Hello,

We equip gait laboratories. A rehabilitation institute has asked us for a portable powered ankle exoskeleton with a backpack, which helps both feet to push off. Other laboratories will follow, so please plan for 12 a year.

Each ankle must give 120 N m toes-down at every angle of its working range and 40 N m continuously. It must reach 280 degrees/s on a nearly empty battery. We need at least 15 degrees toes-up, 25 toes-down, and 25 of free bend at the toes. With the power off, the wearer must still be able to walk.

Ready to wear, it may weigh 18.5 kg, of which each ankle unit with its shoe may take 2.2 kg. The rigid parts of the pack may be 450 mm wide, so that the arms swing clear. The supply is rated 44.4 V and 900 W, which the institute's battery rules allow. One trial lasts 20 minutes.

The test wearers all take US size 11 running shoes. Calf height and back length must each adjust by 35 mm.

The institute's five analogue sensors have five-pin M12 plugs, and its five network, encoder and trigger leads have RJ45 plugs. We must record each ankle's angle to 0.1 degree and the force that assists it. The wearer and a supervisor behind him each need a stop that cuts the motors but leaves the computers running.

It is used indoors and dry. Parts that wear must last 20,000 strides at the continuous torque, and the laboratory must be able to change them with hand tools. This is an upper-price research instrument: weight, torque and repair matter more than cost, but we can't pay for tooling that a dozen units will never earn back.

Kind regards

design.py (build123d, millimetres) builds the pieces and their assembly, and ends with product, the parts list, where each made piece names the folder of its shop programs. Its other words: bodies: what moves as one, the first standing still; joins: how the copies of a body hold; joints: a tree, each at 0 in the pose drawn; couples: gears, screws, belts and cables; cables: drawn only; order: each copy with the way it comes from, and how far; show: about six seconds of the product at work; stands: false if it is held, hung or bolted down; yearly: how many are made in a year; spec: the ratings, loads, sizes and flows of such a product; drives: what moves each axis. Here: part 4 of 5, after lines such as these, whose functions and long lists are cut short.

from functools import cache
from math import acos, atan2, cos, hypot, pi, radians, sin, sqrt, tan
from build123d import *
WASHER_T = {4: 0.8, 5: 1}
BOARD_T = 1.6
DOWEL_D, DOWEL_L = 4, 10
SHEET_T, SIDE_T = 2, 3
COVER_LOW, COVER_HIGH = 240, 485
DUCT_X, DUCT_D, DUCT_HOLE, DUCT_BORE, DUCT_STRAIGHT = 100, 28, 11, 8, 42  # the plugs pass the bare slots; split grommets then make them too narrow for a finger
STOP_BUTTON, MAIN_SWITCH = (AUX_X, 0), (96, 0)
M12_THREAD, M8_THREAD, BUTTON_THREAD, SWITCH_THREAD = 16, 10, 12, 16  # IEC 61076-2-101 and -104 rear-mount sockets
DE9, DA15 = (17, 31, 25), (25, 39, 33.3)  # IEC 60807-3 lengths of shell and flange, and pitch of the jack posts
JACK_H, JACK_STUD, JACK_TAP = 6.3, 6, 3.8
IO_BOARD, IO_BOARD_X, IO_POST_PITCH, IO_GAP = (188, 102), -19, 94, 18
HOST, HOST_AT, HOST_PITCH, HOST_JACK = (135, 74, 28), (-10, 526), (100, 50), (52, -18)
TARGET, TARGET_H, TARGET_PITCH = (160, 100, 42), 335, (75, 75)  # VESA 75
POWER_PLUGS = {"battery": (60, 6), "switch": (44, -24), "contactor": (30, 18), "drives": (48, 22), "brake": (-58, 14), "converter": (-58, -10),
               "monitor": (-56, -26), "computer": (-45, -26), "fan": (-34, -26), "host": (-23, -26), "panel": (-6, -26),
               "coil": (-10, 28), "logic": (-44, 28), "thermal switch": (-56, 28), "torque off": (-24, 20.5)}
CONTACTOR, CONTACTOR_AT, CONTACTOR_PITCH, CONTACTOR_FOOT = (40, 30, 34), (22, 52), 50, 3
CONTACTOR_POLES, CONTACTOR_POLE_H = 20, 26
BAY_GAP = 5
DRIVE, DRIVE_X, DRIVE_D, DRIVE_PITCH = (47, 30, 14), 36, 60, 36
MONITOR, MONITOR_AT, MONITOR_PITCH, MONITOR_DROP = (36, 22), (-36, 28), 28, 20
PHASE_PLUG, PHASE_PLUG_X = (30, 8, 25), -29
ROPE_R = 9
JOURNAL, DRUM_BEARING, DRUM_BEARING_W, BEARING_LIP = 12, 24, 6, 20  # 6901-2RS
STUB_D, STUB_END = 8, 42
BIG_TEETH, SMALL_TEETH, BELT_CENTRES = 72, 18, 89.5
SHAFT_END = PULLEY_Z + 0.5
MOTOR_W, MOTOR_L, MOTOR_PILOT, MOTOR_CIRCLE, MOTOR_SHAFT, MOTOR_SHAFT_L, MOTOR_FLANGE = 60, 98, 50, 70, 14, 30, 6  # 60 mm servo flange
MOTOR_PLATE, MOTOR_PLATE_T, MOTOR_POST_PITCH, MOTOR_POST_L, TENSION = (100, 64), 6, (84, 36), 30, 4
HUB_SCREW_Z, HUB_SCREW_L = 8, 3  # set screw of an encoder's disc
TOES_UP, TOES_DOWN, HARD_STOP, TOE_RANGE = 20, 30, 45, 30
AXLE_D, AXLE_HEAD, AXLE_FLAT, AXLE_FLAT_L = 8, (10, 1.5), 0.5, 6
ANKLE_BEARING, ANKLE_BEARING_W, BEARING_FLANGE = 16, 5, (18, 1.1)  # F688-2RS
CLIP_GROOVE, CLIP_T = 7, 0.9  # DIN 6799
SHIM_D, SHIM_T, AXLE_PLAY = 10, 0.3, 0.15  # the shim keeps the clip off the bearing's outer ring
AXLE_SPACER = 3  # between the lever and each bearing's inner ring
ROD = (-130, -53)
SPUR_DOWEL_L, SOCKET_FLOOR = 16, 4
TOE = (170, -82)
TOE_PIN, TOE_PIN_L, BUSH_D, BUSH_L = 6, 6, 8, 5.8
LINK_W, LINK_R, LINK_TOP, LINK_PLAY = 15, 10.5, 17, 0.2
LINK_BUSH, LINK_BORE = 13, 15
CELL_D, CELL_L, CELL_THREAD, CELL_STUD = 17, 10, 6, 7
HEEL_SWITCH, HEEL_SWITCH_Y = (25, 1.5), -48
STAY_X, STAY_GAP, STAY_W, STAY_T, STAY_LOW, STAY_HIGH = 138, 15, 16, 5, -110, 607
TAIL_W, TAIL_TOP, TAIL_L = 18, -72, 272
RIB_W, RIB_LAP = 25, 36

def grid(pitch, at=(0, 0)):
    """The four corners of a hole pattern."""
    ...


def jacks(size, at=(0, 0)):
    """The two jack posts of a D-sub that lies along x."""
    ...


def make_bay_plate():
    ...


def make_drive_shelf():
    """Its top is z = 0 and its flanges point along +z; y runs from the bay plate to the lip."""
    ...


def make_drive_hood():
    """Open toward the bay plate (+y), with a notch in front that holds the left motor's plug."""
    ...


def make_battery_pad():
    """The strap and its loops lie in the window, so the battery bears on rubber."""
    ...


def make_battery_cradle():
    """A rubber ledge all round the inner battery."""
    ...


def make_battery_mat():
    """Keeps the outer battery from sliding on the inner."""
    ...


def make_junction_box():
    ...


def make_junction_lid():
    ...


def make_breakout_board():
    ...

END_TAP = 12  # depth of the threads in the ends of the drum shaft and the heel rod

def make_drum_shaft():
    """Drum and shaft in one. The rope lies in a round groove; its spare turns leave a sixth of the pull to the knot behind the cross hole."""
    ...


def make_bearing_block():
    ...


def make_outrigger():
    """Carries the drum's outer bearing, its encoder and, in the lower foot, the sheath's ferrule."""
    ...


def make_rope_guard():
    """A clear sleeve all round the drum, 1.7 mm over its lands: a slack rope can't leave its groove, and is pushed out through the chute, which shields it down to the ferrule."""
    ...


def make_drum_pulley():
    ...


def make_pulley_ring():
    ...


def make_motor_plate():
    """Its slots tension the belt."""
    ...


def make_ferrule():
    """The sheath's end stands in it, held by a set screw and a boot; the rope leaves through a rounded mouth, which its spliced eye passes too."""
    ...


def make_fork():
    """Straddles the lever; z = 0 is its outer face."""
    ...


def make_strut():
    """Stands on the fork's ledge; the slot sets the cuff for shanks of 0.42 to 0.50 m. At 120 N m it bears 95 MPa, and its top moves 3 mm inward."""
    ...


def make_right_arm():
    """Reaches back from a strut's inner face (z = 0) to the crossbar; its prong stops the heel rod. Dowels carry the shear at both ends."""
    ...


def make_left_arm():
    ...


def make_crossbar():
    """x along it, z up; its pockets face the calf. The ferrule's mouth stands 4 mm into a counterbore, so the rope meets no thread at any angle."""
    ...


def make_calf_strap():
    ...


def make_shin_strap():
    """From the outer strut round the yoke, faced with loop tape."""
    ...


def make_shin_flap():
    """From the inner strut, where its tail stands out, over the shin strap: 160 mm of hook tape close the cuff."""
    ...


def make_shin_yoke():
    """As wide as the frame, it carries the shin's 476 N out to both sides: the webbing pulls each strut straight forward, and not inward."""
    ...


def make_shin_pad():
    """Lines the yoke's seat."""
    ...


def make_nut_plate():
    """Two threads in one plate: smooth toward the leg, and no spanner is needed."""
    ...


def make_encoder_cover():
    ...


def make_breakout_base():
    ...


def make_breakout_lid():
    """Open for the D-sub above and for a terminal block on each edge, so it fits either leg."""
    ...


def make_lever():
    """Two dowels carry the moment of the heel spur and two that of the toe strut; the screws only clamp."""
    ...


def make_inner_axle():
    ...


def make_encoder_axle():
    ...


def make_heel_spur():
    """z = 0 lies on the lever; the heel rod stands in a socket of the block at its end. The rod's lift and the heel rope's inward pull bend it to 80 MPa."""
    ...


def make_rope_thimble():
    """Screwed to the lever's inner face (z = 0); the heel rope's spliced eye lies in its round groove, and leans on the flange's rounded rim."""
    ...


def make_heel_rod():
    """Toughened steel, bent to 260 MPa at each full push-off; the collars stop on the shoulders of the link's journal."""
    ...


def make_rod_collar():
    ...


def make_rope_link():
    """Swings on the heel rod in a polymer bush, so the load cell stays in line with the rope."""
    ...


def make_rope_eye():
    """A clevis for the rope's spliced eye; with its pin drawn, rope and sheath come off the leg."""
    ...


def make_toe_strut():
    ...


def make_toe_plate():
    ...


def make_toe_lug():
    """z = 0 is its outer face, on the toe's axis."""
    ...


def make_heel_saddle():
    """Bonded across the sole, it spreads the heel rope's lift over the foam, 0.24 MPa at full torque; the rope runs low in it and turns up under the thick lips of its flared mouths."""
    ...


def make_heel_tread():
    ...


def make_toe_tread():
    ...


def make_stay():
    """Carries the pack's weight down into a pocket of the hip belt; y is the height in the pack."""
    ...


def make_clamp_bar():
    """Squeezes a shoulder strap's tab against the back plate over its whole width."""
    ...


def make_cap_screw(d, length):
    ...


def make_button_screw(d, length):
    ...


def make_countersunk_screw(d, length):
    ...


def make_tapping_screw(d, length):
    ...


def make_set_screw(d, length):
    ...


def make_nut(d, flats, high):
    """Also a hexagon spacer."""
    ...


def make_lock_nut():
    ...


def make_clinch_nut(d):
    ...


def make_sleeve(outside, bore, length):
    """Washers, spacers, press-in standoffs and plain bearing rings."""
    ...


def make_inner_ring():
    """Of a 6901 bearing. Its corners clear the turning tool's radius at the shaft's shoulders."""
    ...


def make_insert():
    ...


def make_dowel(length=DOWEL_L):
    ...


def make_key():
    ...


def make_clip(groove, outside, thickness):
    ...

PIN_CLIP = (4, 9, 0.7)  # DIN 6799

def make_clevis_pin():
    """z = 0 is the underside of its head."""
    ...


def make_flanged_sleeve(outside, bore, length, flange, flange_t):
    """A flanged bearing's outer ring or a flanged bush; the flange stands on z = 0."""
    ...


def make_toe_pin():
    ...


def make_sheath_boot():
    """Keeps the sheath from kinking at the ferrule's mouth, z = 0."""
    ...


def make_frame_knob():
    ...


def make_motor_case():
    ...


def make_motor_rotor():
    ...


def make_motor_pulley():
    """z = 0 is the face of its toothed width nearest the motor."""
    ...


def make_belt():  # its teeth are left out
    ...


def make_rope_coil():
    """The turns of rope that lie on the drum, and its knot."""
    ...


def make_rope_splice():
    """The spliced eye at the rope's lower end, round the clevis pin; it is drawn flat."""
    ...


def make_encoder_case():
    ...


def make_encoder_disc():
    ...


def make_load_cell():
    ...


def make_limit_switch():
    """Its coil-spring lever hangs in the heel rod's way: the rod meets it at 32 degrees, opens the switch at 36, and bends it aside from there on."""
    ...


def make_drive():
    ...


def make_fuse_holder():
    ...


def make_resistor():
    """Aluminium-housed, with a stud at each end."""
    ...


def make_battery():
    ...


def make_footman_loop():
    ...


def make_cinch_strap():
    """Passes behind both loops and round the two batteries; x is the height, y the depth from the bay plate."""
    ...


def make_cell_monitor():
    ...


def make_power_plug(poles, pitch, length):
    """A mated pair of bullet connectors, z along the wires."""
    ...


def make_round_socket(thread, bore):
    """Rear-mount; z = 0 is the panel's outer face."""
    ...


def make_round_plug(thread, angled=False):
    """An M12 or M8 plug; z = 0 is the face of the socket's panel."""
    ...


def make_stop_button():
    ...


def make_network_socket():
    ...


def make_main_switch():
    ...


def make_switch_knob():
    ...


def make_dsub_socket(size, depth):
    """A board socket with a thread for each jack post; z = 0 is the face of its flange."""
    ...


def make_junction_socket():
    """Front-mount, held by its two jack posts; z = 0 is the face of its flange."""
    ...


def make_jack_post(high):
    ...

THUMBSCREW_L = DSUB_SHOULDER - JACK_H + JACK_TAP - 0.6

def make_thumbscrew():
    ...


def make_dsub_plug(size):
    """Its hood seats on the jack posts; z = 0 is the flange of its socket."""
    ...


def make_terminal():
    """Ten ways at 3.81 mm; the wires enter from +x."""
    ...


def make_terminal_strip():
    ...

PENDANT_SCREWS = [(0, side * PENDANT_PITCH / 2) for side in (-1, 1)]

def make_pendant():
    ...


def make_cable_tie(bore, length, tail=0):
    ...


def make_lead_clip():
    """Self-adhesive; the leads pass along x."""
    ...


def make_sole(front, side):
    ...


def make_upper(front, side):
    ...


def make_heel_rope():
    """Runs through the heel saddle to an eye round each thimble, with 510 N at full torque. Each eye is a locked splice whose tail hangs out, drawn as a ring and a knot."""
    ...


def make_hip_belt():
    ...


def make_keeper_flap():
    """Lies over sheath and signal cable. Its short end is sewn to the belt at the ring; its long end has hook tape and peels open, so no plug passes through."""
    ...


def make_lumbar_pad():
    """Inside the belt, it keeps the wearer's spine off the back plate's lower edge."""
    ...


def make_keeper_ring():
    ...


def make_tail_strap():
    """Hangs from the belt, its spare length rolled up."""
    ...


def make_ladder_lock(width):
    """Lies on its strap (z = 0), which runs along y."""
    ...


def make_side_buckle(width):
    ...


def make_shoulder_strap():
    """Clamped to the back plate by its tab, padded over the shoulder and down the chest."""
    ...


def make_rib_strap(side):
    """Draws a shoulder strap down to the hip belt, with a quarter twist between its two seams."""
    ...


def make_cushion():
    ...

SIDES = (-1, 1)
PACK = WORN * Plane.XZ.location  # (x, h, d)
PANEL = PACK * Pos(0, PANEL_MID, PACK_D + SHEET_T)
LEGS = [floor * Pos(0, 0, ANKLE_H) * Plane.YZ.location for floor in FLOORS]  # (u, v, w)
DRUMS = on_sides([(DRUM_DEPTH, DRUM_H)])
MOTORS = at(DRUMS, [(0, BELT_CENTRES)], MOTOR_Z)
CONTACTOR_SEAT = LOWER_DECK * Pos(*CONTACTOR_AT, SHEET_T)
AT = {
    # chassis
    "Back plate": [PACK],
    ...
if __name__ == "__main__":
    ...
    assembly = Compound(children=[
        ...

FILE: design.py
        *[place * make_round_plug(12) for place in AT["Device plug"]],  # Device plug
        *[place * make_dsub_socket(DE9, IO_GAP) for place in AT["Encoder socket"]],  # Encoder socket
        *[place * make_jack_post(JACK_H - SHEET_T) for place in AT["Panel jack post"]],  # Panel jack post
        *[place * make_dsub_plug(DE9) for place in AT["Encoder plug"]],  # Encoder plug
        *[place * make_thumbscrew() for place in AT["Encoder thumbscrew"]],  # Encoder thumbscrew
        *[place * make_network_socket() for place in AT["Network socket"]],  # Network socket
        *[place * make_stop_button() for place in AT["Stop button"]],  # Stop button
        *[place * make_nut(BUTTON_THREAD, 14, 2) for place in AT["Button nut"]],  # Button nut
        *[place * make_main_switch() for place in AT["Main switch"]],  # Main switch
        *[place * make_switch_knob() for place in AT["Switch knob"]],  # Switch knob
        *[place * make_bay_plate() for place in AT["Bay plate"]],  # Bay plate
        *[place * make_sleeve(8, 4.3, BAY_GAP) for place in AT["Bay spacer"]],  # Bay spacer
        *[place * make_button_screw(4, 12) for place in AT["Bay screw"]],  # Bay screw
        *[place * make_clinch_nut(4) for place in AT["Bay nut"]],  # Bay nut
        *[place * make_resistor() for place in AT["Braking resistor"]],  # Braking resistor
        *[place * make_button_screw(4, 10) for place in AT["Resistor screw"]],  # Resistor screw
        *[place * make_drive_shelf() for place in AT["Drive shelf"]],  # Drive shelf
        *[place * make_button_screw(4, 8) for place in AT["Shelf screw"]],  # Shelf screw
        *[place * make_drive() for place in AT["Servo drive"]],  # Servo drive
        *[place * make_button_screw(3, 6) for place in AT["Drive screw"]],  # Drive screw
        *[place * make_drive_hood() for place in AT["Drive hood"]],  # Drive hood
        *[place * make_insert() for place in AT["Hood insert"]],  # Hood insert
        *[place * make_button_screw(3, 6) for place in AT["Hood screw"]],  # Hood screw
        *[place * make_power_plug(3, PHASE_PLUG[0] / 3, PHASE_PLUG[2]) for place in AT["Phase plug"]],  # Phase plug
        *[place * make_cell_monitor() for place in AT["Cell monitor"]],  # Cell monitor
        *[place * make_nut(3, 5.5, MONITOR_DROP) for place in AT["Monitor post"]],  # Monitor post
        *[place * make_button_screw(3, 8) for place in AT["Monitor screw"]],  # Monitor screw
        *[place * make_battery_pad() for place in AT["Battery pad"]],  # Battery pad
        *[place * make_battery_cradle() for place in AT["Battery cradle"]],  # Battery cradle
        *[place * make_footman_loop() for place in AT["Footman loop"]],  # Footman loop
        *[place * make_button_screw(4, 8) for place in AT["Loop screw"]],  # Loop screw
        *[place * make_battery() for place in AT["Battery"]],  # Battery
        *[place * make_battery_mat() for place in AT["Battery mat"]],  # Battery mat
        *[place * make_cinch_strap() for place in AT["Cinch strap"]],  # Cinch strap
        *[place * make_power_plug(2, 10, 43) for place in AT["Battery plug"]],  # Battery plug
        *[place * make_power_plug(2, 6, 16) for place in AT["Series plug"]],  # Series plug
        *[place * make_fuse_holder() for place in AT["Main fuse"]],  # Main fuse
        *[place * make_power_plug(2, 7.5, 48) for place in AT["Bus plug"]],  # Bus plug
        *[place * make_power_plug(2, 8, 32) for place in AT["Brake plug"]],  # Brake plug
        *[place * make_power_plug(2, 5, 12) for place in AT["Logic plug"]],  # Logic plug
        *[place * make_junction_box() for place in AT["Junction box"]],  # Junction box
        *[place * make_junction_lid() for place in AT["Junction lid"]],  # Junction lid
        *[place * make_sleeve(9, 4.3, WASHER_T[4]) for place in AT["Junction washer"]],  # Junction washer
        *[place * make_cap_screw(4, 50) for place in AT["Junction screw"]],  # Junction screw
        *[place * make_round_socket(M12_THREAD, 12) for place in AT["Junction socket"]],  # Junction socket
        *[place * make_nut(M12_THREAD, 19, 3) for place in AT["Junction nut"]],  # Junction nut
        *[place * make_round_plug(12, angled=True) for place in AT["Angled plug"]],  # Angled plug
        *[place * make_round_socket(M8_THREAD, 8) for place in AT["Small socket"]],  # Small socket
        *[place * make_nut(M8_THREAD, 13, 2.5) for place in AT["Small socket nut"]],  # Small socket nut
        *[place * make_round_plug(8) for place in AT["Small plug"]],  # Small plug
        *[place * make_junction_socket() for place in AT["Leg socket"]],  # Leg socket
        *[place * make_jack_post(JACK_H) for place in AT["Lid jack post"]],  # Lid jack post
        *[place * make_nut(3, 5.5, 2.4) for place in AT["Leg socket nut"]],  # Leg socket nut
        *[place * make_dsub_plug(DA15) for place in AT["Pack plug"]],  # Pack plug
        *[place * make_thumbscrew() for place in AT["Pack thumbscrew"]],  # Pack thumbscrew
        *[place * make_terminal_strip() for place in AT["Terminal strip"]],  # Terminal strip
        *[place * make_tapping_screw(2.9, 9.5) for place in AT["Strip screw"]],  # Strip screw
        *[place * make_bearing_block() for place in AT["Bearing block"]],  # Bearing block
        *[place * make_button_screw(4, 8) for place in AT["Block screw"]],  # Block screw
        *[place * make_rope_guard() for place in AT["Rope guard"]],  # Rope guard
        *[place * make_button_screw(4, 12) for place in AT["Guard screw"]],  # Guard screw
        *[place * make_sleeve(DRUM_BEARING, 15.9, DRUM_BEARING_W) for place in AT["Block bearing race"]],  # Block bearing race
        *[place * make_inner_ring() for place in AT["Block bearing ring"]],  # Block bearing ring
        *[place * make_sleeve(DRUM_BEARING, 15.9, DRUM_BEARING_W) for place in AT["Outrigger bearing race"]],  # Outrigger bearing race
        *[place * make_inner_ring() for place in AT["Outrigger bearing ring"]],  # Outrigger bearing ring
        *[place * make_drum_shaft() for place in AT["Drum shaft"]],  # Drum shaft
        *[place * make_rope_coil() for place in AT["Rope coil"]],  # Rope coil
        *[place * make_outrigger() for place in AT["Outrigger"]],  # Outrigger
        *[place * make_dowel() for place in AT["Outrigger dowel"]],  # Outrigger dowel
        *[place * make_button_screw(4, 10) for place in AT["Outrigger screw"]],  # Outrigger screw
        *[place * make_pulley_ring() for place in AT["Pulley ring"]],  # Pulley ring
        *[place * make_key() for place in AT["Key"]],  # Key
        *[place * make_drum_pulley() for place in AT["Drum pulley"]],  # Drum pulley
        *[place * make_sleeve(15, 5.3, 1.2) for place in AT["Pulley washer"]],  # Pulley washer
        *[place * make_button_screw(5, 12) for place in AT["Pulley screw"]],  # Pulley screw
        *[place * make_belt() for place in AT["Belt"]],  # Belt
        *[place * make_motor_case() for place in AT["Motor case"]],  # Motor case
        *[place * make_motor_rotor() for place in AT["Motor rotor"]],  # Motor rotor
        *[place * make_motor_plate() for place in AT["Motor plate"]],  # Motor plate
        *[place * make_cap_screw(5, 12) for place in AT["Motor screw"]],  # Motor screw
        *[place * make_motor_pulley() for place in AT["Motor pulley"]],  # Motor pulley
        *[place * make_set_screw(4, 5) for place in AT["Pulley set screw"]],  # Pulley set screw
        *[place * make_nut(5, 8, MOTOR_POST_L) for place in AT["Motor post"]],  # Motor post
        *[place * make_cap_screw(5, 12) for place in AT["Post screw"]],  # Post screw
        *[place * make_sleeve(10, 5.3, WASHER_T[5]) for place in AT["Tension washer"]],  # Tension washer
        *[place * make_cap_screw(5, 16) for place in AT["Tension screw"]],  # Tension screw
        *[place * make_encoder_case() for place in AT["Drum encoder"]],  # Drum encoder
        *[place * make_encoder_disc() for place in AT["Drum encoder disc"]],  # Drum encoder disc
        *[place * make_set_screw(3, 3) for place in AT["Drum disc screw"]],  # Drum disc screw
        *[place * make_cap_screw(3, 25) for place in AT["Drum encoder screw"]],  # Drum encoder screw
        *[place * make_ferrule() for place in AT["Pack ferrule"]],  # Pack ferrule
        *[place * make_nut(8, 13, 4) for place in AT["Pack ferrule nut"]],  # Pack ferrule nut
        *[place * make_set_screw(3, 5) for place in AT["Pack ferrule screw"]],  # Pack ferrule screw
        *[place * make_sheath_boot() for place in AT["Pack boot"]],  # Pack boot
        *[place * make_stay() for place in AT["Stay"]],  # Stay
        *[place * make_sleeve(12, 5.3, STAY_GAP) for place in AT["Stay spacer"]],  # Stay spacer
        *[place * make_button_screw(5, 30) for place in AT["Stay bolt"]],  # Stay bolt
        *[place * make_lock_nut() for place in AT["Stay nut"]],  # Stay nut
        *[place * make_button_screw(5, 30) for place in AT["Knob bolt"]],  # Knob bolt
        *[place * make_frame_knob() for place in AT["Frame knob"]],  # Frame knob
        *[place * make_hip_belt() for place in AT["Hip belt"]],  # Hip belt
        *[place * make_lumbar_pad() for place in AT["Lumbar pad"]],  # Lumbar pad
        *[place * make_sleeve(10, 5.3, WASHER_T[5]) for place in AT["Belt washer"]],  # Belt washer
        *[place * make_button_screw(5, 8) for place in AT["Belt bolt"]],  # Belt bolt
        *[place * make_tail_strap() for place in AT["Tail strap"]],  # Tail strap
        *[place * make_side_buckle(TAIL_W) for place in AT["Tail buckle"]],  # Tail buckle
        *[place * make_ladder_lock(TAIL_W) for place in AT["Tail lock"]],  # Tail lock
        *[place * make_ladder_lock(25) for place in AT["Belt lock"]],  # Belt lock
        *[place * make_keeper_ring() for place in AT["Keeper ring"]],  # Keeper ring
        *[place * make_keeper_flap() for place in AT["Keeper flap"]],  # Keeper flap
        *[place * make_side_buckle(45) for place in AT["Waist buckle"]],  # Waist buckle
        *[place * make_shoulder_strap() for place in AT["Shoulder strap"]],  # Shoulder strap
        *[place * make_clinch_nut(5) for place in AT["Shoulder nut"]],  # Shoulder nut
        *[place * make_clamp_bar() for place in AT["Clamp bar"]],  # Clamp bar
        *[place * make_button_screw(5, 12) for place in AT["Shoulder bolt"]],  # Shoulder bolt
        *[place * make_rib_strap(-1) for place in AT["Left rib strap"]],  # Left rib strap
        *[place * make_rib_strap(1) for place in AT["Right rib strap"]],  # Right rib strap
        *[place * make_ladder_lock(25) for place in AT["Rib lock"]],  # Rib lock
        *[place * make_side_buckle(RIB_W) for place in AT["Rib buckle"]],  # Rib buckle
        *[place * make_cushion() for place in AT["Cushion"]],  # Cushion
        *[place * make_pendant() for place in AT["Stop pendant"]],  # Stop pendant
        *[place * make_button_screw(3, 16) for place in AT["Pendant screw"]],  # Pendant screw
        *[place * make_fork() for place in AT["Fork"]],  # Fork
        *[place * make_flanged_sleeve(ANKLE_BEARING, 10.7, ANKLE_BEARING_W, *BEARING_FLANGE) for place in AT["Ankle bearing race"]],  # Ankle bearing race
        *[place * make_sleeve(10.6, AXLE_D, ANKLE_BEARING_W) for place in AT["Ankle bearing ring"]],  # Ankle bearing ring
        *[place * make_strut() for place in AT["Strut"]],  # Strut
        *[place * make_button_screw(5, 12) for place in AT["Tang screw"]],  # Tang screw
        *[place * make_left_arm() for place in AT["Left arm"]],  # Left arm
        *[place * make_right_arm() for place in AT["Right arm"]],  # Right arm
        *[place * make_dowel() for place in AT["Arm dowel"]],  # Arm dowel
        *[place * make_sleeve(10, 5.3, WASHER_T[5]) for place in AT["Arm washer"]],  # Arm washer
        *[place * make_button_screw(5, 12) for place in AT["Arm screw"]],  # Arm screw
        *[place * make_crossbar() for place in AT["Crossbar"]],  # Crossbar
        *[place * make_dowel() for place in AT["Crossbar dowel"]],  # Crossbar dowel
        *[place * make_button_screw(4, 12) for place in AT["Crossbar screw"]],  # Crossbar screw
        *[place * make_ferrule() for place in AT["Leg ferrule"]],  # Leg ferrule
        *[place * make_nut(8, 13, 4) for place in AT["Leg ferrule nut"]],  # Leg ferrule nut
        *[place * make_set_screw(3, 5) for place in AT["Leg ferrule screw"]],  # Leg ferrule screw
        *[place * make_sheath_boot() for place in AT["Leg boot"]],  # Leg boot
        *[place * make_limit_switch() for place in AT["Limit switch"]],  # Limit switch
        *[place * make_cap_screw(2, 10) for place in AT["Switch screw"]],  # Switch screw
        *[place * make_lead_clip() for place in AT["Lead clip"]],  # Lead clip
        *[place * make_encoder_case() for place in AT["Ankle encoder"]],  # Ankle encoder
        *[place * make_encoder_cover() for place in AT["Encoder cover"]],  # Encoder cover
        *[place * make_cap_screw(3, 25) for place in AT["Ankle encoder screw"]],  # Ankle encoder screw
        *[place * make_breakout_base() for place in AT["Breakout base"]],  # Breakout base
        *[place * make_breakout_board() for place in AT["Breakout board"]],  # Breakout board
        *[place * make_dsub_socket(DA15, 12) for place in AT["Breakout socket"]],  # Breakout socket
        *[place * make_jack_post(JACK_H) for place in AT["Breakout jack post"]],  # Breakout jack post
        *[place * make_terminal() for place in AT["Terminal block"]],  # Terminal block
        *[place * make_breakout_lid() for place in AT["Breakout lid"]],  # Breakout lid
        *[place * make_cap_screw(3, 25) for place in AT["Breakout screw"]],  # Breakout screw
        *[place * make_dsub_plug(DA15) for place in AT["Leg plug"]],  # Leg plug
        *[place * make_thumbscrew() for place in AT["Leg thumbscrew"]],  # Leg thumbscrew
        *[place * make_calf_strap() for place in AT["Calf strap"]],  # Calf strap
        *[place * make_shin_strap() for place in AT["Shin strap"]],  # Shin strap
        *[place * make_shin_flap() for place in AT["Shin flap"]],  # Shin flap
        *[place * make_shin_yoke() for place in AT["Shin yoke"]],  # Shin yoke
        *[place * make_shin_pad() for place in AT["Shin pad"]],  # Shin pad
        *[place * make_nut_plate() for place in AT["Nut plate"]],  # Nut plate
        *[place * make_sleeve(9, 4.3, WASHER_T[4]) for place in AT["Cuff washer"]],  # Cuff washer
        *[place * make_button_screw(4, 16) for place in AT["Cuff screw"]],  # Cuff screw
        *[place * make_cable_tie(16, 18, 10) for place in AT["Calf tie"]],  # Calf tie
        *[place * make_lever() for place in AT["Lever"]],  # Lever
        *[place * make_encoder_axle() for place in AT["Encoder axle"]],  # Encoder axle
        *[place * make_inner_axle() for place in AT["Inner axle"]],  # Inner axle
        *[place * make_sleeve(SHIM_D, AXLE_D + 0.1, AXLE_SPACER) for place in AT["Axle spacer"]],  # Axle spacer
        *[place * make_sleeve(SHIM_D, AXLE_D + 0.1, SHIM_T) for place in AT["Axle shim"]],  # Axle shim
        *[place * make_clip(CLIP_GROOVE, 14, CLIP_T) for place in AT["Axle clip"]],  # Axle clip
        *[place * make_set_screw(4, 8) for place in AT["Axle set screw"]],  # Axle set screw
        *[place * make_encoder_disc() for place in AT["Ankle encoder disc"]],  # Ankle encoder disc
        *[place * make_set_screw(3, 3) for place in AT["Ankle disc screw"]],  # Ankle disc screw
        *[place * make_heel_spur() for place in AT["Heel spur"]],  # Heel spur
        *[place * make_dowel(SPUR_DOWEL_L) for place in AT["Spur dowel"]],  # Spur dowel
        *[place * make_button_screw(5, 16) for place in AT["Spur screw"]],  # Spur screw
        *[place * make_heel_rod() for place in AT["Heel rod"]],  # Heel rod
        *[place * make_rod_collar() for place in AT["Rod collar"]],  # Rod collar
        *[place * make_sleeve(10, 5.3, WASHER_T[5]) for place in AT["Rod washer"]],  # Rod washer
        *[place * make_button_screw(5, 16) for place in AT["Rod screw"]],  # Rod screw
        *[place * make_rope_link() for place in AT["Rope link"]],  # Rope link
        *[place * make_sleeve(LINK_BORE, LINK_BUSH, LINK_W) for place in AT["Link bush"]],  # Link bush
        *[place * make_load_cell() for place in AT["Load cell"]],  # Load cell
        *[place * make_rope_eye() for place in AT["Rope eye"]],  # Rope eye
        *[place * make_rope_splice() for place in AT["Rope splice"]],  # Rope splice
        *[place * make_clevis_pin() for place in AT["Clevis pin"]],  # Clevis pin
        *[place * make_clip(*PIN_CLIP) for place in AT["Pin clip"]],  # Pin clip
        *[place * make_toe_strut() for place in AT["Toe strut"]],  # Toe strut
        *[place * make_dowel() for place in AT["Toe strut dowel"]],  # Toe strut dowel

        *[place * make_button_screw(4, 10) for place in AT["Toe strut screw"]],  # Toe strut screw
        *[place * make_flanged_sleeve(BUSH_D, TOE_PIN, BUSH_L, 12, 1) for place in AT["Toe bush"]],  # Toe bush
        *[place * make_toe_pin() for place in AT["Toe pin"]],  # Toe pin
        *[place * make_toe_lug() for place in AT["Toe lug"]],  # Toe lug
        *[place * make_toe_plate() for place in AT["Toe plate"]],  # Toe plate
        *[place * make_countersunk_screw(4, 12) for place in AT["Lug screw"]],  # Lug screw
        *[place * make_heel_saddle() for place in AT["Heel saddle"]],  # Heel saddle
        *[place * make_heel_tread() for place in AT["Heel tread"]],  # Heel tread
        *[place * make_toe_tread() for place in AT["Toe tread"]],  # Toe tread
        *[place * make_rope_thimble() for place in AT["Rope thimble"]],  # Rope thimble
        *[place * make_button_screw(5, 14) for place in AT["Thimble screw"]],  # Thimble screw
        *[place * make_heel_rope() for place in AT["Heel rope"]],  # Heel rope
        *[place * make_sleeve(HEEL_SWITCH[0], 2, HEEL_SWITCH[1]) for place in AT["Heel switch"]],  # Heel switch
        *[place * make_sole(False, -1) for place in AT["Left sole"]],  # Left sole
        *[place * make_sole(True, -1) for place in AT["Left toe sole"]],  # Left toe sole
        *[place * make_upper(False, -1) for place in AT["Left upper"]],  # Left upper
        *[place * make_upper(True, -1) for place in AT["Left toe cap"]],  # Left toe cap
        *[place * make_sole(False, 1) for place in AT["Right sole"]],  # Right sole
        *[place * make_sole(True, 1) for place in AT["Right toe sole"]],  # Right toe sole
        *[place * make_upper(False, 1) for place in AT["Right upper"]],  # Right upper
        *[place * make_upper(True, 1) for place in AT["Right toe cap"]],  # Right toe cap
    ])


# ================================================================ the product
SHEET, PLATE, STRONG, STAINLESS, NYLON = "aluminium 5052-H32", "aluminium 6061-T6", "aluminium 7075-T6", "stainless steel 303", "PA12"
TOUGH_STEEL = "alloy steel 42CrMo4"
BLACK, SLATE, CARBON, GUNMETAL, BRIGHT, NICKEL = "#1c2028 paint", "#353e4b paint", "#46484c paint", "#6a6864 paint", "aluminium", "chrome"
PLASTIC, CHARCOAL, GREY, PALE, WHITE = "#17191d plastic", "#3c4048 plastic", "#80868c plastic", "#cfd0cc plastic", "#efeef4 plastic"
RED, YELLOW, GREEN, BOARD = "#cc2f2a plastic", "#eec22e plastic", "#4fbf62 plastic", "#1f6b3a plastic"
RUBBER, WEBBING, GREY_CLOTH, SHOE_CLOTH, ROPE = "black rubber", "#2b2b2e fabric", "#55585a fabric", "#34363b fabric", "#cdb88f fabric"
SERVO = "brushless servo motor, 60 mm flange, 36 V 400 W, 1.27 N m rated, 3.8 N m peak, 3000 rpm, with encoder"
ENCODER = "optical kit encoder, 5000 counts with index, 5 V, with set-screw hub for an 8 mm shaft"
BOOT = "rubber strain-relief sleeve for a 7 mm cable"
# A wear part on so slim a drum, estimated to last 5000 strides at full torque or 50000 at rated torque: the controller counts them, asks for a new one after 2000 or 20000,
# and refuses to assist from 2500 or 25000 until it is fitted; it is also renewed when fuzz shows through the guard
DRIVE_ROPE = "heat-set, coated polyethylene (UHMWPE) cord, 2 mm, 6 kN"
FLANGED_BEARING = "flanged ball bearing F688-2RS, 8 x 16 x 5"
SIGNAL_SOCKET, CAM_SWITCH = "M12 board socket, 5 pins, rear mount", "rotary main switch with detents, 60 V 32 A"
LEFT_SHOE, RIGHT_SHOE = "running shoe US 11, left, its sole grooved by a shoemaker", "running shoe US 11, right, its sole grooved by a shoemaker"
HARNESS = "harness of a frame pack: padded hip belt and shoulder straps, sewn up with their webbing and buckles"
COARSE = {2: 0.4, 3: 0.5, 4: 0.7, 5: 0.8, 6: 1, 8: 1.25}


def thread(d, start, end, pitch=None, male=False):
    return {"male": male, "d": d, "pitch": pitch or COARSE[d], "from": list(start), "to": list(end)}


def tapped(d, points, start, end, pitch=None, male=False):
    return [thread(d, (*point, start), (*point, end), pitch, male) for point in points]


def made(folder, material, finish, threads=None):
    return {"folder": folder, "material": material, "finish": finish} | ({"threads": threads} if threads else {})


def standard(name):
    return {"bought": name, "finish": "zinc steel"}


def bought(name, finish, grams, **more):
    return {"bought": name, "finish": finish, "grams": grams, **more}


def hardened_dowel(length, grams):
    return bought(f"hardened dowel pin ISO 8734 A {DOWEL_D} m6 x {length}", "steel", grams, material="bearing steel 100Cr6")


def jack_post(high):
    return bought(f"D-sub jack post M3, {high:g} high", NICKEL, 1, material="brass C360", threads=tapped(3, [(0, 0)], 0, -JACK_STUD, male=True) + tapped(3, [(0, 0)], high, high - JACK_TAP))


HUB_THREAD = [thread(3, (0, -STUB_D / 2, HUB_SCREW_Z), (0, -STUB_D / 2 - HUB_SCREW_L, HUB_SCREW_Z))]
THUMBSCREW = bought("thumbscrew M3 of a D-sub hood", NICKEL, 2, material="brass C360", threads=tapped(3, [(0, 0)], 5 - THUMBSCREW_L, -THUMBSCREW_L, male=True))
PIECES = {
    "Back plate": made("back_plate", SHEET, BLACK),
    "Side plate": made("side_plate", PLATE, BLACK),
    "Lower deck": made("lower_deck", SHEET, BLACK),
    "Upper deck": made("upper_deck", SHEET, BLACK),
    "Cover": made("cover", SHEET, SLATE),
    "Back plate nut": standard("CLINCH M4"),
    "Deck nut": standard("CLINCH M4"),
    "Cover nut": standard("CLINCH M4"),
    "Lip nut": standard("CLINCH M3"),
    "Panel nut": standard("CLINCH M5"),
    "Side screw": standard("ISO4762 M4x8"),
    "Deck screw": standard("ISO4762 M4x8"),
    "Cover screw": standard("ISO4762 M4x8"),
    "Lip screw": standard("ISO7380 M3x6"),
    "Deck grommet": bought("split oval grommet for a 53 x 11 mm slot", RUBBER, 3, material="rubber"),
    "Remote grommet": bought("grommet for an 18 mm hole", RUBBER, 1, material="rubber"),
    "Lead guide": made("lead_guide", NYLON, PLASTIC),
    "Host computer": bought("fanless mini PC, 24 V 15 W", PLASTIC, 380, threads=tapped(4, grid(HOST_PITCH), 0, 8)),
    "Host plug": bought("DC plug 5.5 x 2.1", RED, 4),
    "Real-time computer": bought("real-time target computer with EtherCAT master and FPGA I/O module (SPI master, 6 quadrature counters, 5 V lines), 24 V 15 W", "#59626e paint", 600, threads=tapped(4, grid(TARGET_PITCH), 0, 8)),
    "Computer screw": standard("ISO7380 M4x8"),
    "Top bracket": made("top_bracket", NYLON, "#4b535f plastic"),
    "Hub": bought("four-port USB hub with status display", "#141c2b plastic", 60),
    "Bracket insert": standard("INSERT M3x4"),
    "Bracket screw": standard("ISO7380 M3x6"),
    "USB plug": bought("USB A plug", CHARCOAL, 5),
    "USB adapter": bought("USB to Ethernet adapter", CHARCOAL, 12),
    "Radio stick": bought("USB wireless network stick", CHARCOAL, 15),
    "Hank tie": bought("hook-and-loop cable tie", PALE, 1, material="fabric"),
    "Cable tag": bought("flag tie for a cable", PALE, 0.5, material="fabric"),
    "Power board": made("power_board", "FR4", BOARD),
    "Power standoff": standard("STANDOFF M3x8"),
    "Power board screw": standard("ISO7380 M3x6"),
    "Contactor": bought("sealed DC contactor with magnetic blow-out, 50 A at 120 V DC, coil 24 V 3 W, with a normally closed mirror contact", PLASTIC, 110),
    "Contactor nut": standard("CLINCH M4"),
    "Contactor screw": standard("ISO7380 M4x8"),
    "Converter": bought("DC-DC converter 36 to 72 V in, 24 V 3 A out", "aluminium", 95),
    "Converter screw": standard("ISO7380 M4x10"),
    "Converter nut": standard("ISO4032 M4"),
    "Fan": bought("fan 50 x 10, 24 V 1.2 W", PLASTIC, 18),
    "Fan screw": standard("ISO7380 M3x16"),
    "Fan nut": standard("ISO4032 M3"),
    "Connector panel": made("connector_panel", SHEET, SLATE),
    "Panel screw": standard("ISO7380 M5x8"),
    "IO board": made("io_board", "FR4", BOARD),
    "IO post": bought("hexagon spacer M3, 18 long, tapped through", "aluminium", 1, material="aluminium 6061-T6", threads=tapped(3, [(0, 0)], 0, IO_GAP)),
    "IO screw": standard("ISO7380 M3x8"),
    "Signal socket": bought(SIGNAL_SOCKET, NICKEL, 14, threads=tapped(M12_THREAD, [(0, 0)], -SHEET_T, 9, 1.5, male=True)),
    "Signal insert": bought(SIGNAL_SOCKET, GREEN, 1),
    "Device socket": bought("M12 board socket, 8 pins, rear mount", "brass", 15, threads=tapped(M12_THREAD, [(0, 0)], -SHEET_T, 9, 1.5, male=True) + tapped(12, [(0, 0)], 9, -1, 1)),
    "Socket nut": bought("panel nut M16 x 1.5", NICKEL, 3, material="brass C360", threads=tapped(M12_THREAD, [(0, 0)], 0, 3, 1.5)),
    "Device plug": bought("M12 plug, 8 pins, straight", NICKEL, 18, threads=tapped(12, [(0, 0)], 9, 0, 1, male=True)),
    "Encoder socket": bought("D-sub 9 board socket, upright, with M3 inserts and board locks", PLASTIC, 8, threads=tapped(3, jacks(DE9), 0, -JACK_STUD - 1)),
    "Panel jack post": jack_post(JACK_H - SHEET_T),
    "Encoder plug": bought("D-sub 9 plug with hood", PLASTIC, 12),
    "Encoder thumbscrew": THUMBSCREW,
    "Network socket": bought("RJ45 board socket, upright", "#5b626b plastic", 5),
    "Stop button": bought("latching stop button with two normally closed contacts, 60 V 1 A", CHARCOAL, 10, threads=tapped(BUTTON_THREAD, [(0, 0)], -SHEET_T, 9, 0.75, male=True)),
    "Button nut": bought("panel nut M12 x 0.75", NICKEL, 1, material="brass C360", threads=tapped(BUTTON_THREAD, [(0, 0)], 0, 2, 0.75)),
    "Main switch": bought(CAM_SWITCH, PLASTIC, 60, threads=tapped(SWITCH_THREAD, [(0, 0)], -SHEET_T, 4, 1.5, male=True)),
    "Switch knob": bought(CAM_SWITCH, PLASTIC, 6),
    "Bay plate": made("bay_plate", PLATE, BRIGHT),
    "Bay spacer": bought("round spacer 8 x 4.3 x 5", "aluminium", 0.5, material="aluminium 6061-T6"),
    "Bay screw": standard("ISO7380 M4x12"),
    "Bay nut": standard("CLINCH M4"),
    "Braking resistor": bought("aluminium-housed braking resistor, 4.7 ohm 200 W, with a thermal switch that opens at 90 C", "#c8822a paint", 420),
    "Resistor screw": standard("ISO7380 M4x10"),
    "Drive shelf": made("drive_shelf", SHEET, BRIGHT),
    "Shelf screw": standard("ISO7380 M4x8"),
    "Servo drive": bought("EtherCAT servo drive with safe torque off and 24 V logic supply, 60 V, 25 A rated, 50 A peak", PLASTIC, 35, threads=tapped(3, [(side * DRIVE_PITCH / 2, 0) for side in SIDES], 0, 6)),
    "Drive screw": standard("ISO7380 M3x6"),
    "Drive hood": made("drive_hood", NYLON, CHARCOAL),
    "Hood insert": standard("INSERT M3x4"),
    "Hood screw": standard("ISO7380 M3x6"),
    "Phase plug": bought("three-pole motor connector, 30 A", YELLOW, 9),
    "Cell monitor": bought("battery protection monitor with two isolated inputs for 6 lithium cells each, every tap fused, with thermistor, warning output and latching cut-off switch, 60 V 3 A", BOARD, 10),
    "Monitor post": bought("hexagon spacer M3, 20 long, tapped through", "aluminium", 1, material="aluminium 6061-T6", threads=tapped(3, [(0, 0)], 0, MONITOR_DROP)),
    "Monitor screw": standard("ISO7380 M3x8"),
    "Battery pad": made("battery_pad", "rubber", RUBBER),
    "Battery cradle": made("battery_cradle", "rubber", RUBBER),
    "Footman loop": bought("footman loop for 25 mm webbing", NICKEL, 8, material="stainless steel 304"),
    "Loop screw": standard("ISO7380 M4x8"),
    "Battery": bought("lithium-polymer battery 22.2 V 2.65 Ah 45 C, with balance lead and thermistor", "#2c3140 plastic", 410),
    "Battery mat": made("battery_mat", "rubber", RUBBER),
    "Cinch strap": bought("hook-and-loop cinch strap, 25 mm", WEBBING, 9, material="fabric"),
    "Battery plug": bought("XT90 anti-spark connector pair, 45 A", "#d98e1f plastic", 15),
    "Series plug": bought("T connector pair, 50 A", RED, 5),
    "Main fuse": bought("in-line holder with a blade fuse, 30 A 58 V", PLASTIC, 8),
    "Bus plug": bought("XT60 connector pair, 30 A", YELLOW, 9),
    "Brake plug": bought("two-pole power connector pair, 30 A", RED, 8),
    "Logic plug": bought("XT30 connector pair", YELLOW, 2),
    "Junction box": made("junction_box", NYLON, PLASTIC),
    "Junction lid": made("junction_lid", SHEET, BLACK),
    "Junction washer": standard("ISO7089 M4"),
    "Junction screw": standard("ISO4762 M4x50"),
    "Junction socket": bought("M12 panel socket, 8 pins, with leads", NICKEL, 15, threads=tapped(M12_THREAD, [(0, 0)], -SHEET_T, 9, 1.5, male=True) + tapped(12, [(0, 0)], 9, -1, 1)),
    "Junction nut": bought("panel nut M16 x 1.5", NICKEL, 3, material="brass C360", threads=tapped(M12_THREAD, [(0, 0)], 0, 3, 1.5)),
    "Angled plug": bought("M12 plug, 8 pins, angled", NICKEL, 20, threads=tapped(12, [(0, 0)], 9, 0, 1, male=True)),
    "Small socket": bought("M8 panel socket, 8 pins, with leads", PLASTIC, 6, threads=tapped(M8_THREAD, [(0, 0)], -SHEET_T, 9, 0.75, male=True) + tapped(8, [(0, 0)], 9, -1, 1)),
    "Small socket nut": bought("panel nut M10 x 0.75", NICKEL, 1, material="brass C360", threads=tapped(M8_THREAD, [(0, 0)], 0, 2.5, 0.75)),
    "Small plug": bought("M8 plug, 8 pins, straight", PLASTIC, 7, threads=tapped(8, [(0, 0)], 9, 0, 1, male=True)),
    "Leg socket": bought("D-sub 15 panel socket", NICKEL, 8),
    "Lid jack post": jack_post(JACK_H),
    "Leg socket nut": standard("ISO4032 M3"),
    "Pack plug": bought("D-sub 15 plug with hood", PALE, 18),
    "Pack thumbscrew": THUMBSCREW,
    "Terminal strip": bought("terminal strip, 7 ways", "#23402f plastic", 8),
    "Strip screw": standard("TAPPING 2.9x9.5"),
    "Bearing block": made("bearing_block", PLATE, BRIGHT),
    "Block screw": standard("ISO7380 M4x8"),
    "Rope guard": made("rope_guard", "resin", "clear"),
    "Guard screw": standard("ISO7380 M4x12"),
    "Block bearing race": standard("BEARING 6901"),
    "Block bearing ring": standard("BEARING 6901"),
    "Outrigger bearing race": standard("BEARING 6901"),
    "Outrigger bearing ring": standard("BEARING 6901"),
    "Drum shaft": made("drum_shaft", STAINLESS, "stainless steel", tapped(5, [(0, 0)], SHAFT_END, SHAFT_END + END_TAP)),
    "Rope coil": bought(DRIVE_ROPE, ROPE, 2, material="fabric"),
    "Outrigger": made("outrigger", PLATE, BLACK),
    "Outrigger dowel": hardened_dowel(DOWEL_L, 1),
    "Outrigger screw": standard("ISO7380 M4x10"),
    "Pulley ring": made("pulley_ring", STAINLESS, "stainless steel"),
    "Key": bought("parallel key DIN 6885 A 4 x 4 x 10", "steel", 1, material="steel C45"),
    "Drum pulley": made("drum_pulley", STRONG, BRIGHT),
    "Pulley washer": bought("large washer ISO 7093 M5", "stainless steel", 1.5, material="stainless steel 304"),
    "Pulley screw": standard("ISO7380 M5x12"),
    "Belt": bought("toothed belt 425-5MGT-9", RUBBER, 16, material="rubber"),
    "Motor case": bought(SERVO, "#1d1f23 paint", 880),
    "Motor rotor": bought(SERVO, "steel", 270),
    "Motor plate": made("motor_plate", PLATE, BRIGHT),
    "Motor screw": standard("ISO4762 M5x12"),
    "Motor pulley": bought("flanged toothed pulley 18-5MGT-9, bore 14 with keyway", "aluminium", 19, material="aluminium 6061-T6", threads=[thread(4, (-MOTOR_SHAFT / 2, 0, -4), (-12, 0, -4))]),
    "Pulley set screw": standard("ISO4026 M4x5"),
    "Motor post": bought("hexagon spacer M5, 30 long, tapped through", "aluminium", 3, material="aluminium 6061-T6", threads=tapped(5, [(0, 0)], 0, MOTOR_POST_L)),
    "Post screw": standard("ISO4762 M5x12"),
    "Tension washer": standard("ISO7089 M5"),
    "Tension screw": standard("ISO4762 M5x16"),
    "Drum encoder": bought(ENCODER, CHARCOAL, 14),
    "Drum encoder disc": bought(ENCODER, "aluminium", 3, threads=HUB_THREAD),
    "Drum disc screw": standard("ISO4026 M3x3"),
    "Drum encoder screw": standard("ISO4762 M3x25"),
    "Pack ferrule": made("ferrule", STRONG, BRIGHT),
    "Pack ferrule nut": standard("ISO4035 M8"),
    "Pack ferrule screw": standard("ISO4026 M3x5"),
    "Pack boot": bought(BOOT, RUBBER, 0.5, material="rubber"),
    "Stay": made("stay", PLATE, BLACK),
    "Stay spacer": bought("round spacer 12 x 5.3 x 15", "aluminium", 3.7, material="aluminium 6061-T6"),
    "Stay bolt": standard("ISO7380 M5x30"),
    "Stay nut": standard("ISO7040 M5"),
    "Knob bolt": standard("ISO7380 M5x30"),
    "Frame knob": bought("ball knob 19, M5", "chrome", 9, material="aluminium 6061-T6", threads=tapped(5, [(0, 0)], 0, 14)),
    "Hip belt": bought(HARNESS, GREY_CLOTH, 390, material="fabric"),
    "Lumbar pad": bought(HARNESS, WEBBING, 20, material="foam"),
    "Belt washer": standard("ISO7089 M5") | {"finish": "blackened steel"},
    "Belt bolt": standard("ISO7380 M5x8") | {"finish": "blackened steel"},
    "Tail strap": bought(HARNESS, GREY_CLOTH, 6, material="fabric"),
    "Tail buckle": bought(HARNESS, GREY, 7, material="acetal (POM)"),
    "Tail lock": bought(HARNESS, GREY, 3, material="acetal (POM)"),
    "Belt lock": bought(HARNESS, GREY, 4, material="acetal (POM)"),
    "Keeper ring": bought(HARNESS, "stainless steel", 3, material="stainless steel 304"),
    "Keeper flap": bought(HARNESS, GREY_CLOTH, 3, material="fabric"),
    "Waist buckle": bought(HARNESS, GREY, 28, material="acetal (POM)"),
    "Shoulder strap": bought(HARNESS, GREY_CLOTH, 85, material="fabric"),
    "Shoulder nut": standard("CLINCH M5"),
    "Clamp bar": made("clamp_bar", PLATE, BLACK),
    "Shoulder bolt": standard("ISO7380 M5x12"),
    "Left rib strap": bought(HARNESS, WEBBING, 8, material="fabric"),
    "Right rib strap": bought(HARNESS, WEBBING, 8, material="fabric"),
    "Rib lock": bought(HARNESS, PLASTIC, 4, material="acetal (POM)"),
    "Rib buckle": bought(HARNESS, PLASTIC, 10, material="acetal (POM)"),
    "Cushion": bought("mesh-covered back cushion", WEBBING, 32, material="foam"),
    "Stop pendant": bought("emergency stop pendant with two normally closed contacts and a start button, 60 V 1 A", RED, 45, threads=tapped(3, PENDANT_SCREWS, 0, 8)),
    "Pendant screw": standard("ISO7380 M3x16"),
    "Fork": made("fork", STRONG, BRIGHT),
    "Ankle bearing race": bought(FLANGED_BEARING, "steel", 3, material="bearing steel 100Cr6"),
    "Ankle bearing ring": bought(FLANGED_BEARING, "steel", 1.2, material="bearing steel 100Cr6"),
    "Strut": made("strut", STRONG, GUNMETAL),
    "Tang screw": standard("ISO7380 M5x12"),
    "Left arm": made("left_arm", STRONG, CARBON),
    "Right arm": made("right_arm", STRONG, CARBON),
    "Arm dowel": hardened_dowel(DOWEL_L, 1),
    "Arm washer": standard("ISO7089 M5"),
    "Arm screw": standard("ISO7380 M5x12"),
    "Crossbar": made("crossbar", STRONG, CARBON),
    "Crossbar dowel": hardened_dowel(DOWEL_L, 1),
    "Crossbar screw": standard("ISO7380 M4x12"),
    "Leg ferrule": made("ferrule", STRONG, BRIGHT),
    "Leg ferrule nut": standard("ISO4035 M8"),
    "Leg ferrule screw": standard("ISO4026 M3x5"),
    "Leg boot": bought(BOOT, RUBBER, 0.5, material="rubber"),
    "Limit switch": bought("miniature limit switch with coil-spring lever, normally closed, 30 V 1 A", "#2b4fa3 plastic", 3),
    "Switch screw": standard("ISO4762 M2x10"),
    "Lead clip": bought("self-adhesive cable clip", PALE, 0.2, material="PA6"),
    "Ankle encoder": bought(ENCODER, CHARCOAL, 14),
    "Encoder cover": made("encoder_cover", NYLON, CHARCOAL),
    "Ankle encoder screw": standard("ISO4762 M3x25"),
    "Breakout base": made("breakout_base", NYLON, CHARCOAL),
    "Breakout board": made("breakout_board", "FR4", BOARD),
    "Breakout socket": bought("D-sub 15 board socket, right-angled, with M3 inserts and board locks", NICKEL, 9, threads=tapped(3, jacks(DA15), 0, -JACK_STUD - 1)),
    "Breakout jack post": jack_post(JACK_H),
    "Terminal block": bought("terminal block, 10 ways at 3.81 mm", GREEN, 6),
    "Breakout lid": made("breakout_lid", NYLON, CHARCOAL),
    "Breakout screw": standard("ISO4762 M3x25"),
    "Leg plug": bought("D-sub 15 plug with hood", PALE, 18),
    "Leg thumbscrew": THUMBSCREW,
    "Calf strap": made("calf_strap", "fabric", WEBBING),
    "Shin strap": made("shin_strap", "fabric", WEBBING),
    "Shin flap": made("shin_flap", "fabric", WEBBING),
    "Shin yoke": made("shin_yoke", NYLON, PLASTIC),
    "Shin pad": made("shin_pad", "foam", WEBBING),
    "Nut plate": made("nut_plate", STRONG, BRIGHT),
    "Cuff washer": standard("ISO7089 M4"),
    "Cuff screw": standard("ISO7380 M4x16"),
    "Calf tie": bought("hook-and-loop cable tie", "#7fd6b2 plastic", 1, material="fabric"),
    "Lever": made("lever", STRONG, BRIGHT),
    "Encoder axle": made("encoder_axle", STAINLESS, "stainless steel"),
    "Inner axle": made("inner_axle", STAINLESS, "stainless steel"),
    "Axle spacer": bought("spacer ring 8 x 10 x 3", "stainless steel", 0.6, material="stainless steel 304"),
    "Axle shim": bought("shim washer 8 x 10 x 0.3", "stainless steel", 0.06, material="stainless steel 304"),
    "Axle clip": standard("DIN6799 7"),
    "Axle set screw": standard("ISO4026 M4x8"),
    "Ankle encoder disc": bought(ENCODER, "aluminium", 3, threads=HUB_THREAD),
    "Ankle disc screw": standard("ISO4026 M3x3"),
    "Heel spur": made("heel_spur", STRONG, CARBON),
    "Spur dowel": hardened_dowel(SPUR_DOWEL_L, 1.6),
    "Spur screw": standard("ISO7380 M5x16"),
    "Heel rod": made("heel_rod", TOUGH_STEEL, NICKEL),
    "Rod collar": made("rod_collar", STRONG, BRIGHT),
    "Rod washer": standard("ISO7089 M5"),
    "Rod screw": standard("ISO7380 M5x16"),
    "Rope link": made("rope_link", STRONG, BRIGHT),
    "Link bush": bought("polymer bush 13 x 15 x 15", CHARCOAL, 1, material="acetal (POM)"),
    "Load cell": bought("in-line load cell, 2 kN, 1 %, M6 studs", "stainless steel", 17, material="stainless steel 304", threads=tapped(CELL_THREAD, [(0, 0)], 0, -CELL_STUD, male=True) + tapped(CELL_THREAD, [(0, 0)], CELL_L, CELL_L + CELL_STUD, male=True)),
    "Rope eye": made("rope_eye", STRONG, BRIGHT),
    "Rope splice": bought(DRIVE_ROPE, ROPE, 0.3, material="fabric"),
    "Clevis pin": bought("clevis pin 5 x 14 with groove", "stainless steel", 2.5, material="stainless steel 304"),
    "Pin clip": standard("DIN6799 4"),
    "Toe strut": made("toe_strut", STRONG, CARBON),
    "Toe strut dowel": hardened_dowel(DOWEL_L, 1),
    "Toe strut screw": standard("ISO7380 M4x10"),
    "Toe bush": bought("flanged polymer bush 6 x 8 x 5.8", CHARCOAL, 0.3, material="acetal (POM)"),
    "Toe pin": bought("shoulder screw 6 x 6, M5", "stainless steel", 4, material="stainless steel 304", threads=tapped(5, [(0, 0)], 0, -8, male=True)),
    "Toe lug": made("toe_lug", STRONG, CARBON),
    "Toe plate": made("toe_plate", STRONG, BRIGHT),
    "Lug screw": standard("ISO10642 M4x12"),
    "Heel saddle": made("heel_saddle", NYLON, WHITE),
    "Heel tread": made("heel_tread", "foam", GREY),
    "Toe tread": made("toe_tread", "foam", GREY),
    "Rope thimble": made("rope_thimble", STRONG, BRIGHT),
    "Thimble screw": standard("ISO7380 M5x14"),
    "Heel rope": bought("coated 12-strand liquid-crystal polymer (Vectran) cord, 3 mm, 9 kN", ROPE, 3, material="fabric"),
    "Heel switch": bought("membrane heel switch, 25 mm", PLASTIC, 1),
    "Left sole": bought(LEFT_SHOE, WHITE, 115, material="foam"),
    "Left toe sole": bought(LEFT_SHOE, WHITE, 35, material="foam"),
    "Left upper": bought(LEFT_SHOE, SHOE_CLOTH, 80, material="fabric"),
    "Left toe cap": bought(LEFT_SHOE, SHOE_CLOTH, 15, material="fabric"),
    "Right sole": bought(RIGHT_SHOE, WHITE, 115, material="foam"),
    "Right toe sole": bought(RIGHT_SHOE, WHITE, 35, material="foam"),
    "Right upper": bought(RIGHT_SHOE, SHOE_CLOTH, 80, material="fabric"),
    "Right toe cap": bought(RIGHT_SHOE, SHOE_CLOTH, 15, material="fabric"),
}


def copies(*names, side=None):
    """The copies of these pieces; with side 0 or 1, those of the left or the right."""
    found = []
    for name in names:
        every = [f"{name}-{k + 1}" for k in range(len(AT[name]))] if name in AT else [name]
        found += every if side is None or len(every) == 1 else every[side * len(every) // 2:(side + 1) * len(every) // 2]
    return found


def place_of(copy):
    name, _, number = copy.rpartition("-")
    return AT[name][int(number) - 1]


def spot(frame, *point):
    return [round(v, 3) for v in (frame * Pos(*point)).position]


def heading(frame, *way):
    return [round(v, 6) for v in ((frame * Pos(*way)).position - frame.position).normalized()]


def joined(how, name, *hosts):
    """The copies of a piece, shared out in order among the copies of its hosts."""
    pieces, seats = copies(name), copies(*hosts)
    return [[piece, seats[k * len(seats) // len(pieces)], how] for k, piece in enumerate(pieces)]


RIB_STRAPS = copies("Left rib strap", "Right rib strap")
# Every thread without a lock nut is fitted with medium threadlocker, which the joins leave out
JOINS = [
    *joined("press", "Back plate nut", "Back plate"), *joined("press", "Shoulder nut", "Back plate"), *joined("press", "Deck nut", "Lower deck", "Upper deck"),
    *joined("press", "Lip nut", "Upper deck"), *joined("press", "Cover nut", "Cover"), *joined("press", "Panel nut", "Cover"), *joined("press", "Bay nut", "Bay plate"),
    *joined("press", "Power standoff", "Lower deck"), *joined("press", "Contactor nut", "Lower deck"),
    *joined("press", "Bracket insert", "Top bracket"), *joined("press", "Hood insert", "Drive hood"),  # melted in, and held by their knurls
    *joined("snap", "Deck grommet", "Lower deck-1", "Lower deck-1", "Upper deck-1"), *joined("snap", "Remote grommet", "Back plate"),
    *joined("glue", "Lead guide", "Side plate"), *joined("press", "Signal insert", "Signal socket"),
    *[join for part in ("Signal socket", "Device socket", "Encoder socket", "Network socket", "Stop button") for join in joined("solder", part, "IO board")],
    *joined("solder", "Breakout socket", "Breakout board"), *joined("solder", "Terminal block", "Breakout board"),
    # plugs are pushed in by hand and held by their contacts' springs, the D-subs by thumbscrews in their jack posts too
    *[join for plug in ("USB plug", "USB adapter", "Radio stick") for join in joined("press", plug, "Hub")], *joined("press", "Host plug", "Host computer"),
    *joined("press", "Encoder plug", "Encoder socket"), *joined("press", "Pack plug", "Leg socket"), *joined("press", "Leg plug", "Breakout socket"),
    *joined("glue", "Phase plug", "Drive hood"), *joined("glue", "Battery pad", "Bay plate"), *joined("glue", "Cushion", "Back plate"),
    *joined("glue", "Battery cradle", "Battery pad"), *joined("glue", "Battery mat", "Battery-1"), *joined("glue", "Lead clip", "Left arm-1", "Right arm-2"),
    *joined("glue", "Pack boot", "Pack ferrule"), *joined("glue", "Leg boot", "Leg ferrule"),
    *joined("tie", "Battery-2", "Cinch strap"), *joined("tie", "Footman loop", "Cinch strap"),  # drawn tight and closed by hook-and-loop tape
    # light push fits between shoulders, drawn size on size: j5 shafts, H7 seats in block, outrigger, toe strut and link
    *joined("press", "Block bearing race", "Bearing block"), *joined("press", "Outrigger bearing race", "Outrigger"),
    *joined("press", "Block bearing ring", "Drum shaft"), *joined("press", "Outrigger bearing ring", "Drum shaft"),
    *joined("press", "Ankle bearing ring", "Encoder axle-1", "Inner axle-1", "Inner axle-2", "Encoder axle-2"),
    *joined("press", "Ankle bearing race", "Fork"), *joined("press", "Toe bush", "Toe strut"), *joined("press", "Link bush", "Rope link"), *joined("glue", "Rod collar", "Heel rod"),
    *joined("press", "Outrigger dowel", "Side plate"), *joined("press", "Spur dowel", "Lever"), *joined("press", "Toe strut dowel", "Lever"), *joined("press", "Arm dowel", "Strut"),
    *joined("press", "Crossbar dowel", "Left arm-1", "Right arm-1", "Left arm-2", "Right arm-2"),
    *joined("tie", "Rope coil", "Drum shaft"),  # coil, splice and the rope's two stretches among the cables are one rope
    *joined("sew", "Tail buckle", "Tail strap"), *joined("sew", "Tail lock", "Tail strap"), *joined("sew", "Rib lock", *RIB_STRAPS), *joined("sew", "Rib buckle", *RIB_STRAPS),  # the webbing is threaded through them
    *joined("sew", "Shin flap", "Shin strap"),  # hook-and-loop tape: 80 cm2 bear about 800 N against 240 N of pull, and peel open by hand
    *joined("glue", "Shin yoke", "Shin strap"), *joined("glue", "Shin pad", "Shin yoke"), *joined("glue", "Toe plate", "Left toe sole", "Right toe sole"), *joined("glue", "Heel switch", "Left sole", "Right sole"),
    *joined("glue", "Heel saddle", "Left sole", "Right sole"), *joined("glue", "Heel tread", "Heel saddle"), *joined("glue", "Toe tread", "Toe plate"),
    *joined("tie", "Rope thimble", "Heel rope"), *joined("tie", "Heel rope", "Heel saddle"),  # spliced round the thimbles, only threaded through the saddle
]

SHANK = ("Fork", "Ankle bearing race", "Strut", "Tang screw", "Left arm", "Right arm", "Arm dowel", "Arm washer", "Arm screw", "Crossbar", "Crossbar dowel", "Crossbar screw",
         "Leg ferrule", "Leg ferrule nut", "Leg ferrule screw", "Leg boot", "Limit switch", "Switch screw", "Lead clip", "Ankle encoder", "Encoder cover", "Ankle encoder screw",
         "Breakout base", "Breakout board", "Breakout socket", "Breakout jack post", "Terminal block", "Breakout lid", "Breakout screw", "Leg plug", "Leg thumbscrew",
         "Calf strap", "Shin strap", "Shin flap", "Shin yoke", "Shin pad", "Nut plate", "Cuff washer", "Cuff screw", "Calf tie")
FOOT = ("Lever", "Encoder axle", "Inner axle", "Axle spacer", "Axle shim", "Axle clip", "Axle set screw", "Ankle bearing ring", "Ankle encoder disc", "Ankle disc screw",
        "Heel spur", "Spur dowel", "Spur screw", "Heel rod", "Rod collar", "Rod washer", "Rod screw", "Toe strut", "Toe strut dowel", "Toe strut screw", "Toe bush",
        "Heel saddle", "Heel tread", "Rope thimble", "Thimble screw", "Heel rope", "Heel switch")
LINK = ("Rope link", "Link bush", "Load cell", "Rope eye", "Rope splice", "Clevis pin", "Pin clip")
DRUM = ("Drum shaft", "Rope coil", "Block bearing ring", "Outrigger bearing ring", "Pulley ring", "Key", "Drum pulley", "Pulley washer", "Pulley screw", "Drum encoder disc", "Drum disc screw")
HANDS = list(enumerate(("left", "right")))
BODIES, JOINTS, COUPLES, DRIVES = {"pack": ["Back plate-1"], "switch knob": ["Switch knob-1"]}, [], [], []

# The rope only pulls the toes down, and the wearer lifts them. Its lever is 114 mm with the toes up, 130 standing and 140 at most; the drum follows at 130
# Motor 1.27 N m rated, held by its drive to 3.5 peak, 3300 rpm on a nearly empty battery's 40 V; belt 4:1 at 95 %
# The sheath's PTFE liner (friction 0.055, 340 degrees of bends) passes 72 % of the rope's pull. The controller holds the load cell's reading to the ankle's rating
ANKLE_RATING, SHORTEST_LEVER, LONGEST_LEVER = 120, 114, hypot(*ROD)
ANKLE_RATIO = -ROD[0] / ROPE_R
TO_PULL = BIG_TEETH / SMALL_TEETH * 0.95 * 0.72 / ROPE_R
ANKLE_RATED, ANKLE_PEAK = 1.27 * TO_PULL * -ROD[0], min(ANKLE_RATING, 3.5 * TO_PULL * SHORTEST_LEVER)
ANKLE_SPEED = 3300 * 6 * SMALL_TEETH / BIG_TEETH * ROPE_R / LONGEST_LEVER

for k, hand in HANDS:
    shoe = hand.title()
    BODIES |= {f"{hand} foot": copies(*FOOT, f"{shoe} sole", f"{shoe} upper", side=k), f"{hand} shank": copies(*SHANK, side=k),
               f"{hand} link": copies(*LINK, side=k), f"{hand} drum": copies(*DRUM, side=k),
               f"{hand} rotor": copies("Motor rotor", "Motor pulley", "Pulley set screw", side=k)}
    across = heading(LEGS[k], 0, 0, 1)
    JOINTS += [
        # the struts turn on the toe pins while the sole bends, drawn as two halves of one shoe
        {"name": f"{hand} toe", "type": "hinge", "on": "pack", "moves": f"{hand} foot", "at": spot(LEGS[k], *TOE, 0), "axis": heading(LEGS[k], 0, 0, -1), "range": [0, TOE_RANGE],
         "holds_by": copies(f"{shoe} sole", f"{shoe} toe sole")},
        # the controller's range; beyond it the limit switch opens the stop loop at 36 degrees, and the prongs stop the heel rod at 45
        {"name": f"{hand} ankle", "type": "hinge", "on": f"{hand} foot", "moves": f"{hand} shank", "at": spot(LEGS[k], 0, 0, 0), "axis": across, "range": [-TOES_UP, TOES_DOWN]},
        # the rope's pull keeps the link in line with it
        {"name": f"{hand} rope link", "type": "hinge", "on": f"{hand} foot", "moves": f"{hand} link", "at": spot(LEGS[k], *ROD, 0), "axis": across, "range": [-TOES_UP, TOES_DOWN], "holds_by": "load"},
        {"name": f"{hand} drum", "type": "hinge", "on": "pack", "moves": f"{hand} drum", "at": spot(DRUMS[k], 0, 0, 0), "axis": heading(DRUMS[k], 0, 0, -1)},
        {"name": f"{hand} motor", "type": "hinge", "on": "pack", "moves": f"{hand} rotor", "at": spot(MOTORS[k], 0, 0, 0), "axis": heading(MOTORS[k], 0, 0, -1)},
    ]
    COUPLES += [{"follows": f"{hand} drum", "drive": f"{hand} ankle", "ratio": round(ANKLE_RATIO, 2), "cable": True},
                {"follows": f"{hand} motor", "drive": f"{hand} drum", "between": copies("Motor pulley", "Drum pulley", side=k), "belt": f"Belt-{k + 1}"}]
    DRIVES += [{"joint": f"{hand} ankle", "by": copies("Motor case", "Motor rotor", side=k), "rated": int(ANKLE_RATED), "peak": int(ANKLE_PEAK), "speed": int(ANKLE_SPEED), "brake": False}]
JOINTS += [{"name": "main switch", "type": "hinge", "on": "pack", "moves": "switch knob", "at": spot(PANEL, *MAIN_SWITCH, 0), "axis": heading(PANEL, 0, 0, 1), "range": [0, 90],
            "holds_by": ["Main switch-1", "Switch knob-1"]}]

NONE, ALONG_X, ALONG_Y, UP, DOWN = (0, 0, 0), (1, 0, 0), (0, 1, 0), (0, 0, 1), (0, 0, -1)
RISING, FALLING, LEFTWARD = ALONG_Y, (0, -1, 0), (-1, 0, 0)
DARK_CABLE, GREY_CABLE, PALE_CABLE = "#26272a plastic", "#9a9da0 plastic", "#d4d5d2 plastic"
POLES, PHASES = (RED, PLASTIC), (RED, RED, PALE)


def lead(frame, point, way, pitch=NONE, body="pack", by=(1, 1, 1)):
    """A place where a cable is held, and its way there; pitch is the step from one of its wires to the next."""
    mirrored = lambda vector: Vector(*[a * b for a, b in zip(vector, by)])
    return [(body, frame, mirrored(point), way and Vector(heading(frame, *mirrored(way))), mirrored(pitch))]


def run(frame, *points, **more):
    """Places that a cable passes freely."""
    return [stop for point in points for stop in lead(frame, point, None, **more)]


def cable(d, finishes, *stretches):
    stops, finishes, wires = sum(stretches, []), [finishes] if isinstance(finishes, str) else finishes, []
    for n, finish in enumerate(finishes):
        places = [Vector(spot(frame, *(point + pitch * (n - (len(finishes) - 1) / 2)))) for _, frame, point, _, pitch in stops]
        ways = [stop[3] or ((places[k] - places[k - 1]).normalized() + (places[k + 1] - places[k]).normalized()).normalized() for k, stop in enumerate(stops)]
        wires += [{"d": d, "finish": finish, "through": [[stop[0], [round(v, 2) for v in place], [round(v, 3) for v in way]] for stop, place, way in zip(stops, places, ways)]}]
    return wires


def duct(side, x, way=RISING, pitch=NONE, h=COVER_LOW + SHEET_T / 2):
    return lead(PACK, (side * DUCT_X + x, h, DUCT_D), way, pitch)


def top_duct(x, way):
    return duct(1, x, way, h=COVER_HIGH - SHEET_T / 2)


def power_plug(name, way, pitch=NONE):
    return lead(AT["Power board"][0], (*POWER_PLUGS[name], BOARD_T), way, pitch)


def power_pin(name, x, y, way=DOWN):
    """One pole of a plug on the power board."""
    return lead(AT["Power board"][0], (POWER_PLUGS[name][0] + x, POWER_PLUGS[name][1] + y, BOARD_T), way)


def contactor_pole(side):
    return lead(CONTACTOR_SEAT, (side * CONTACTOR_POLES / 2, -CONTACTOR[1] / 2 - 4, CONTACTOR_POLE_H), FALLING)
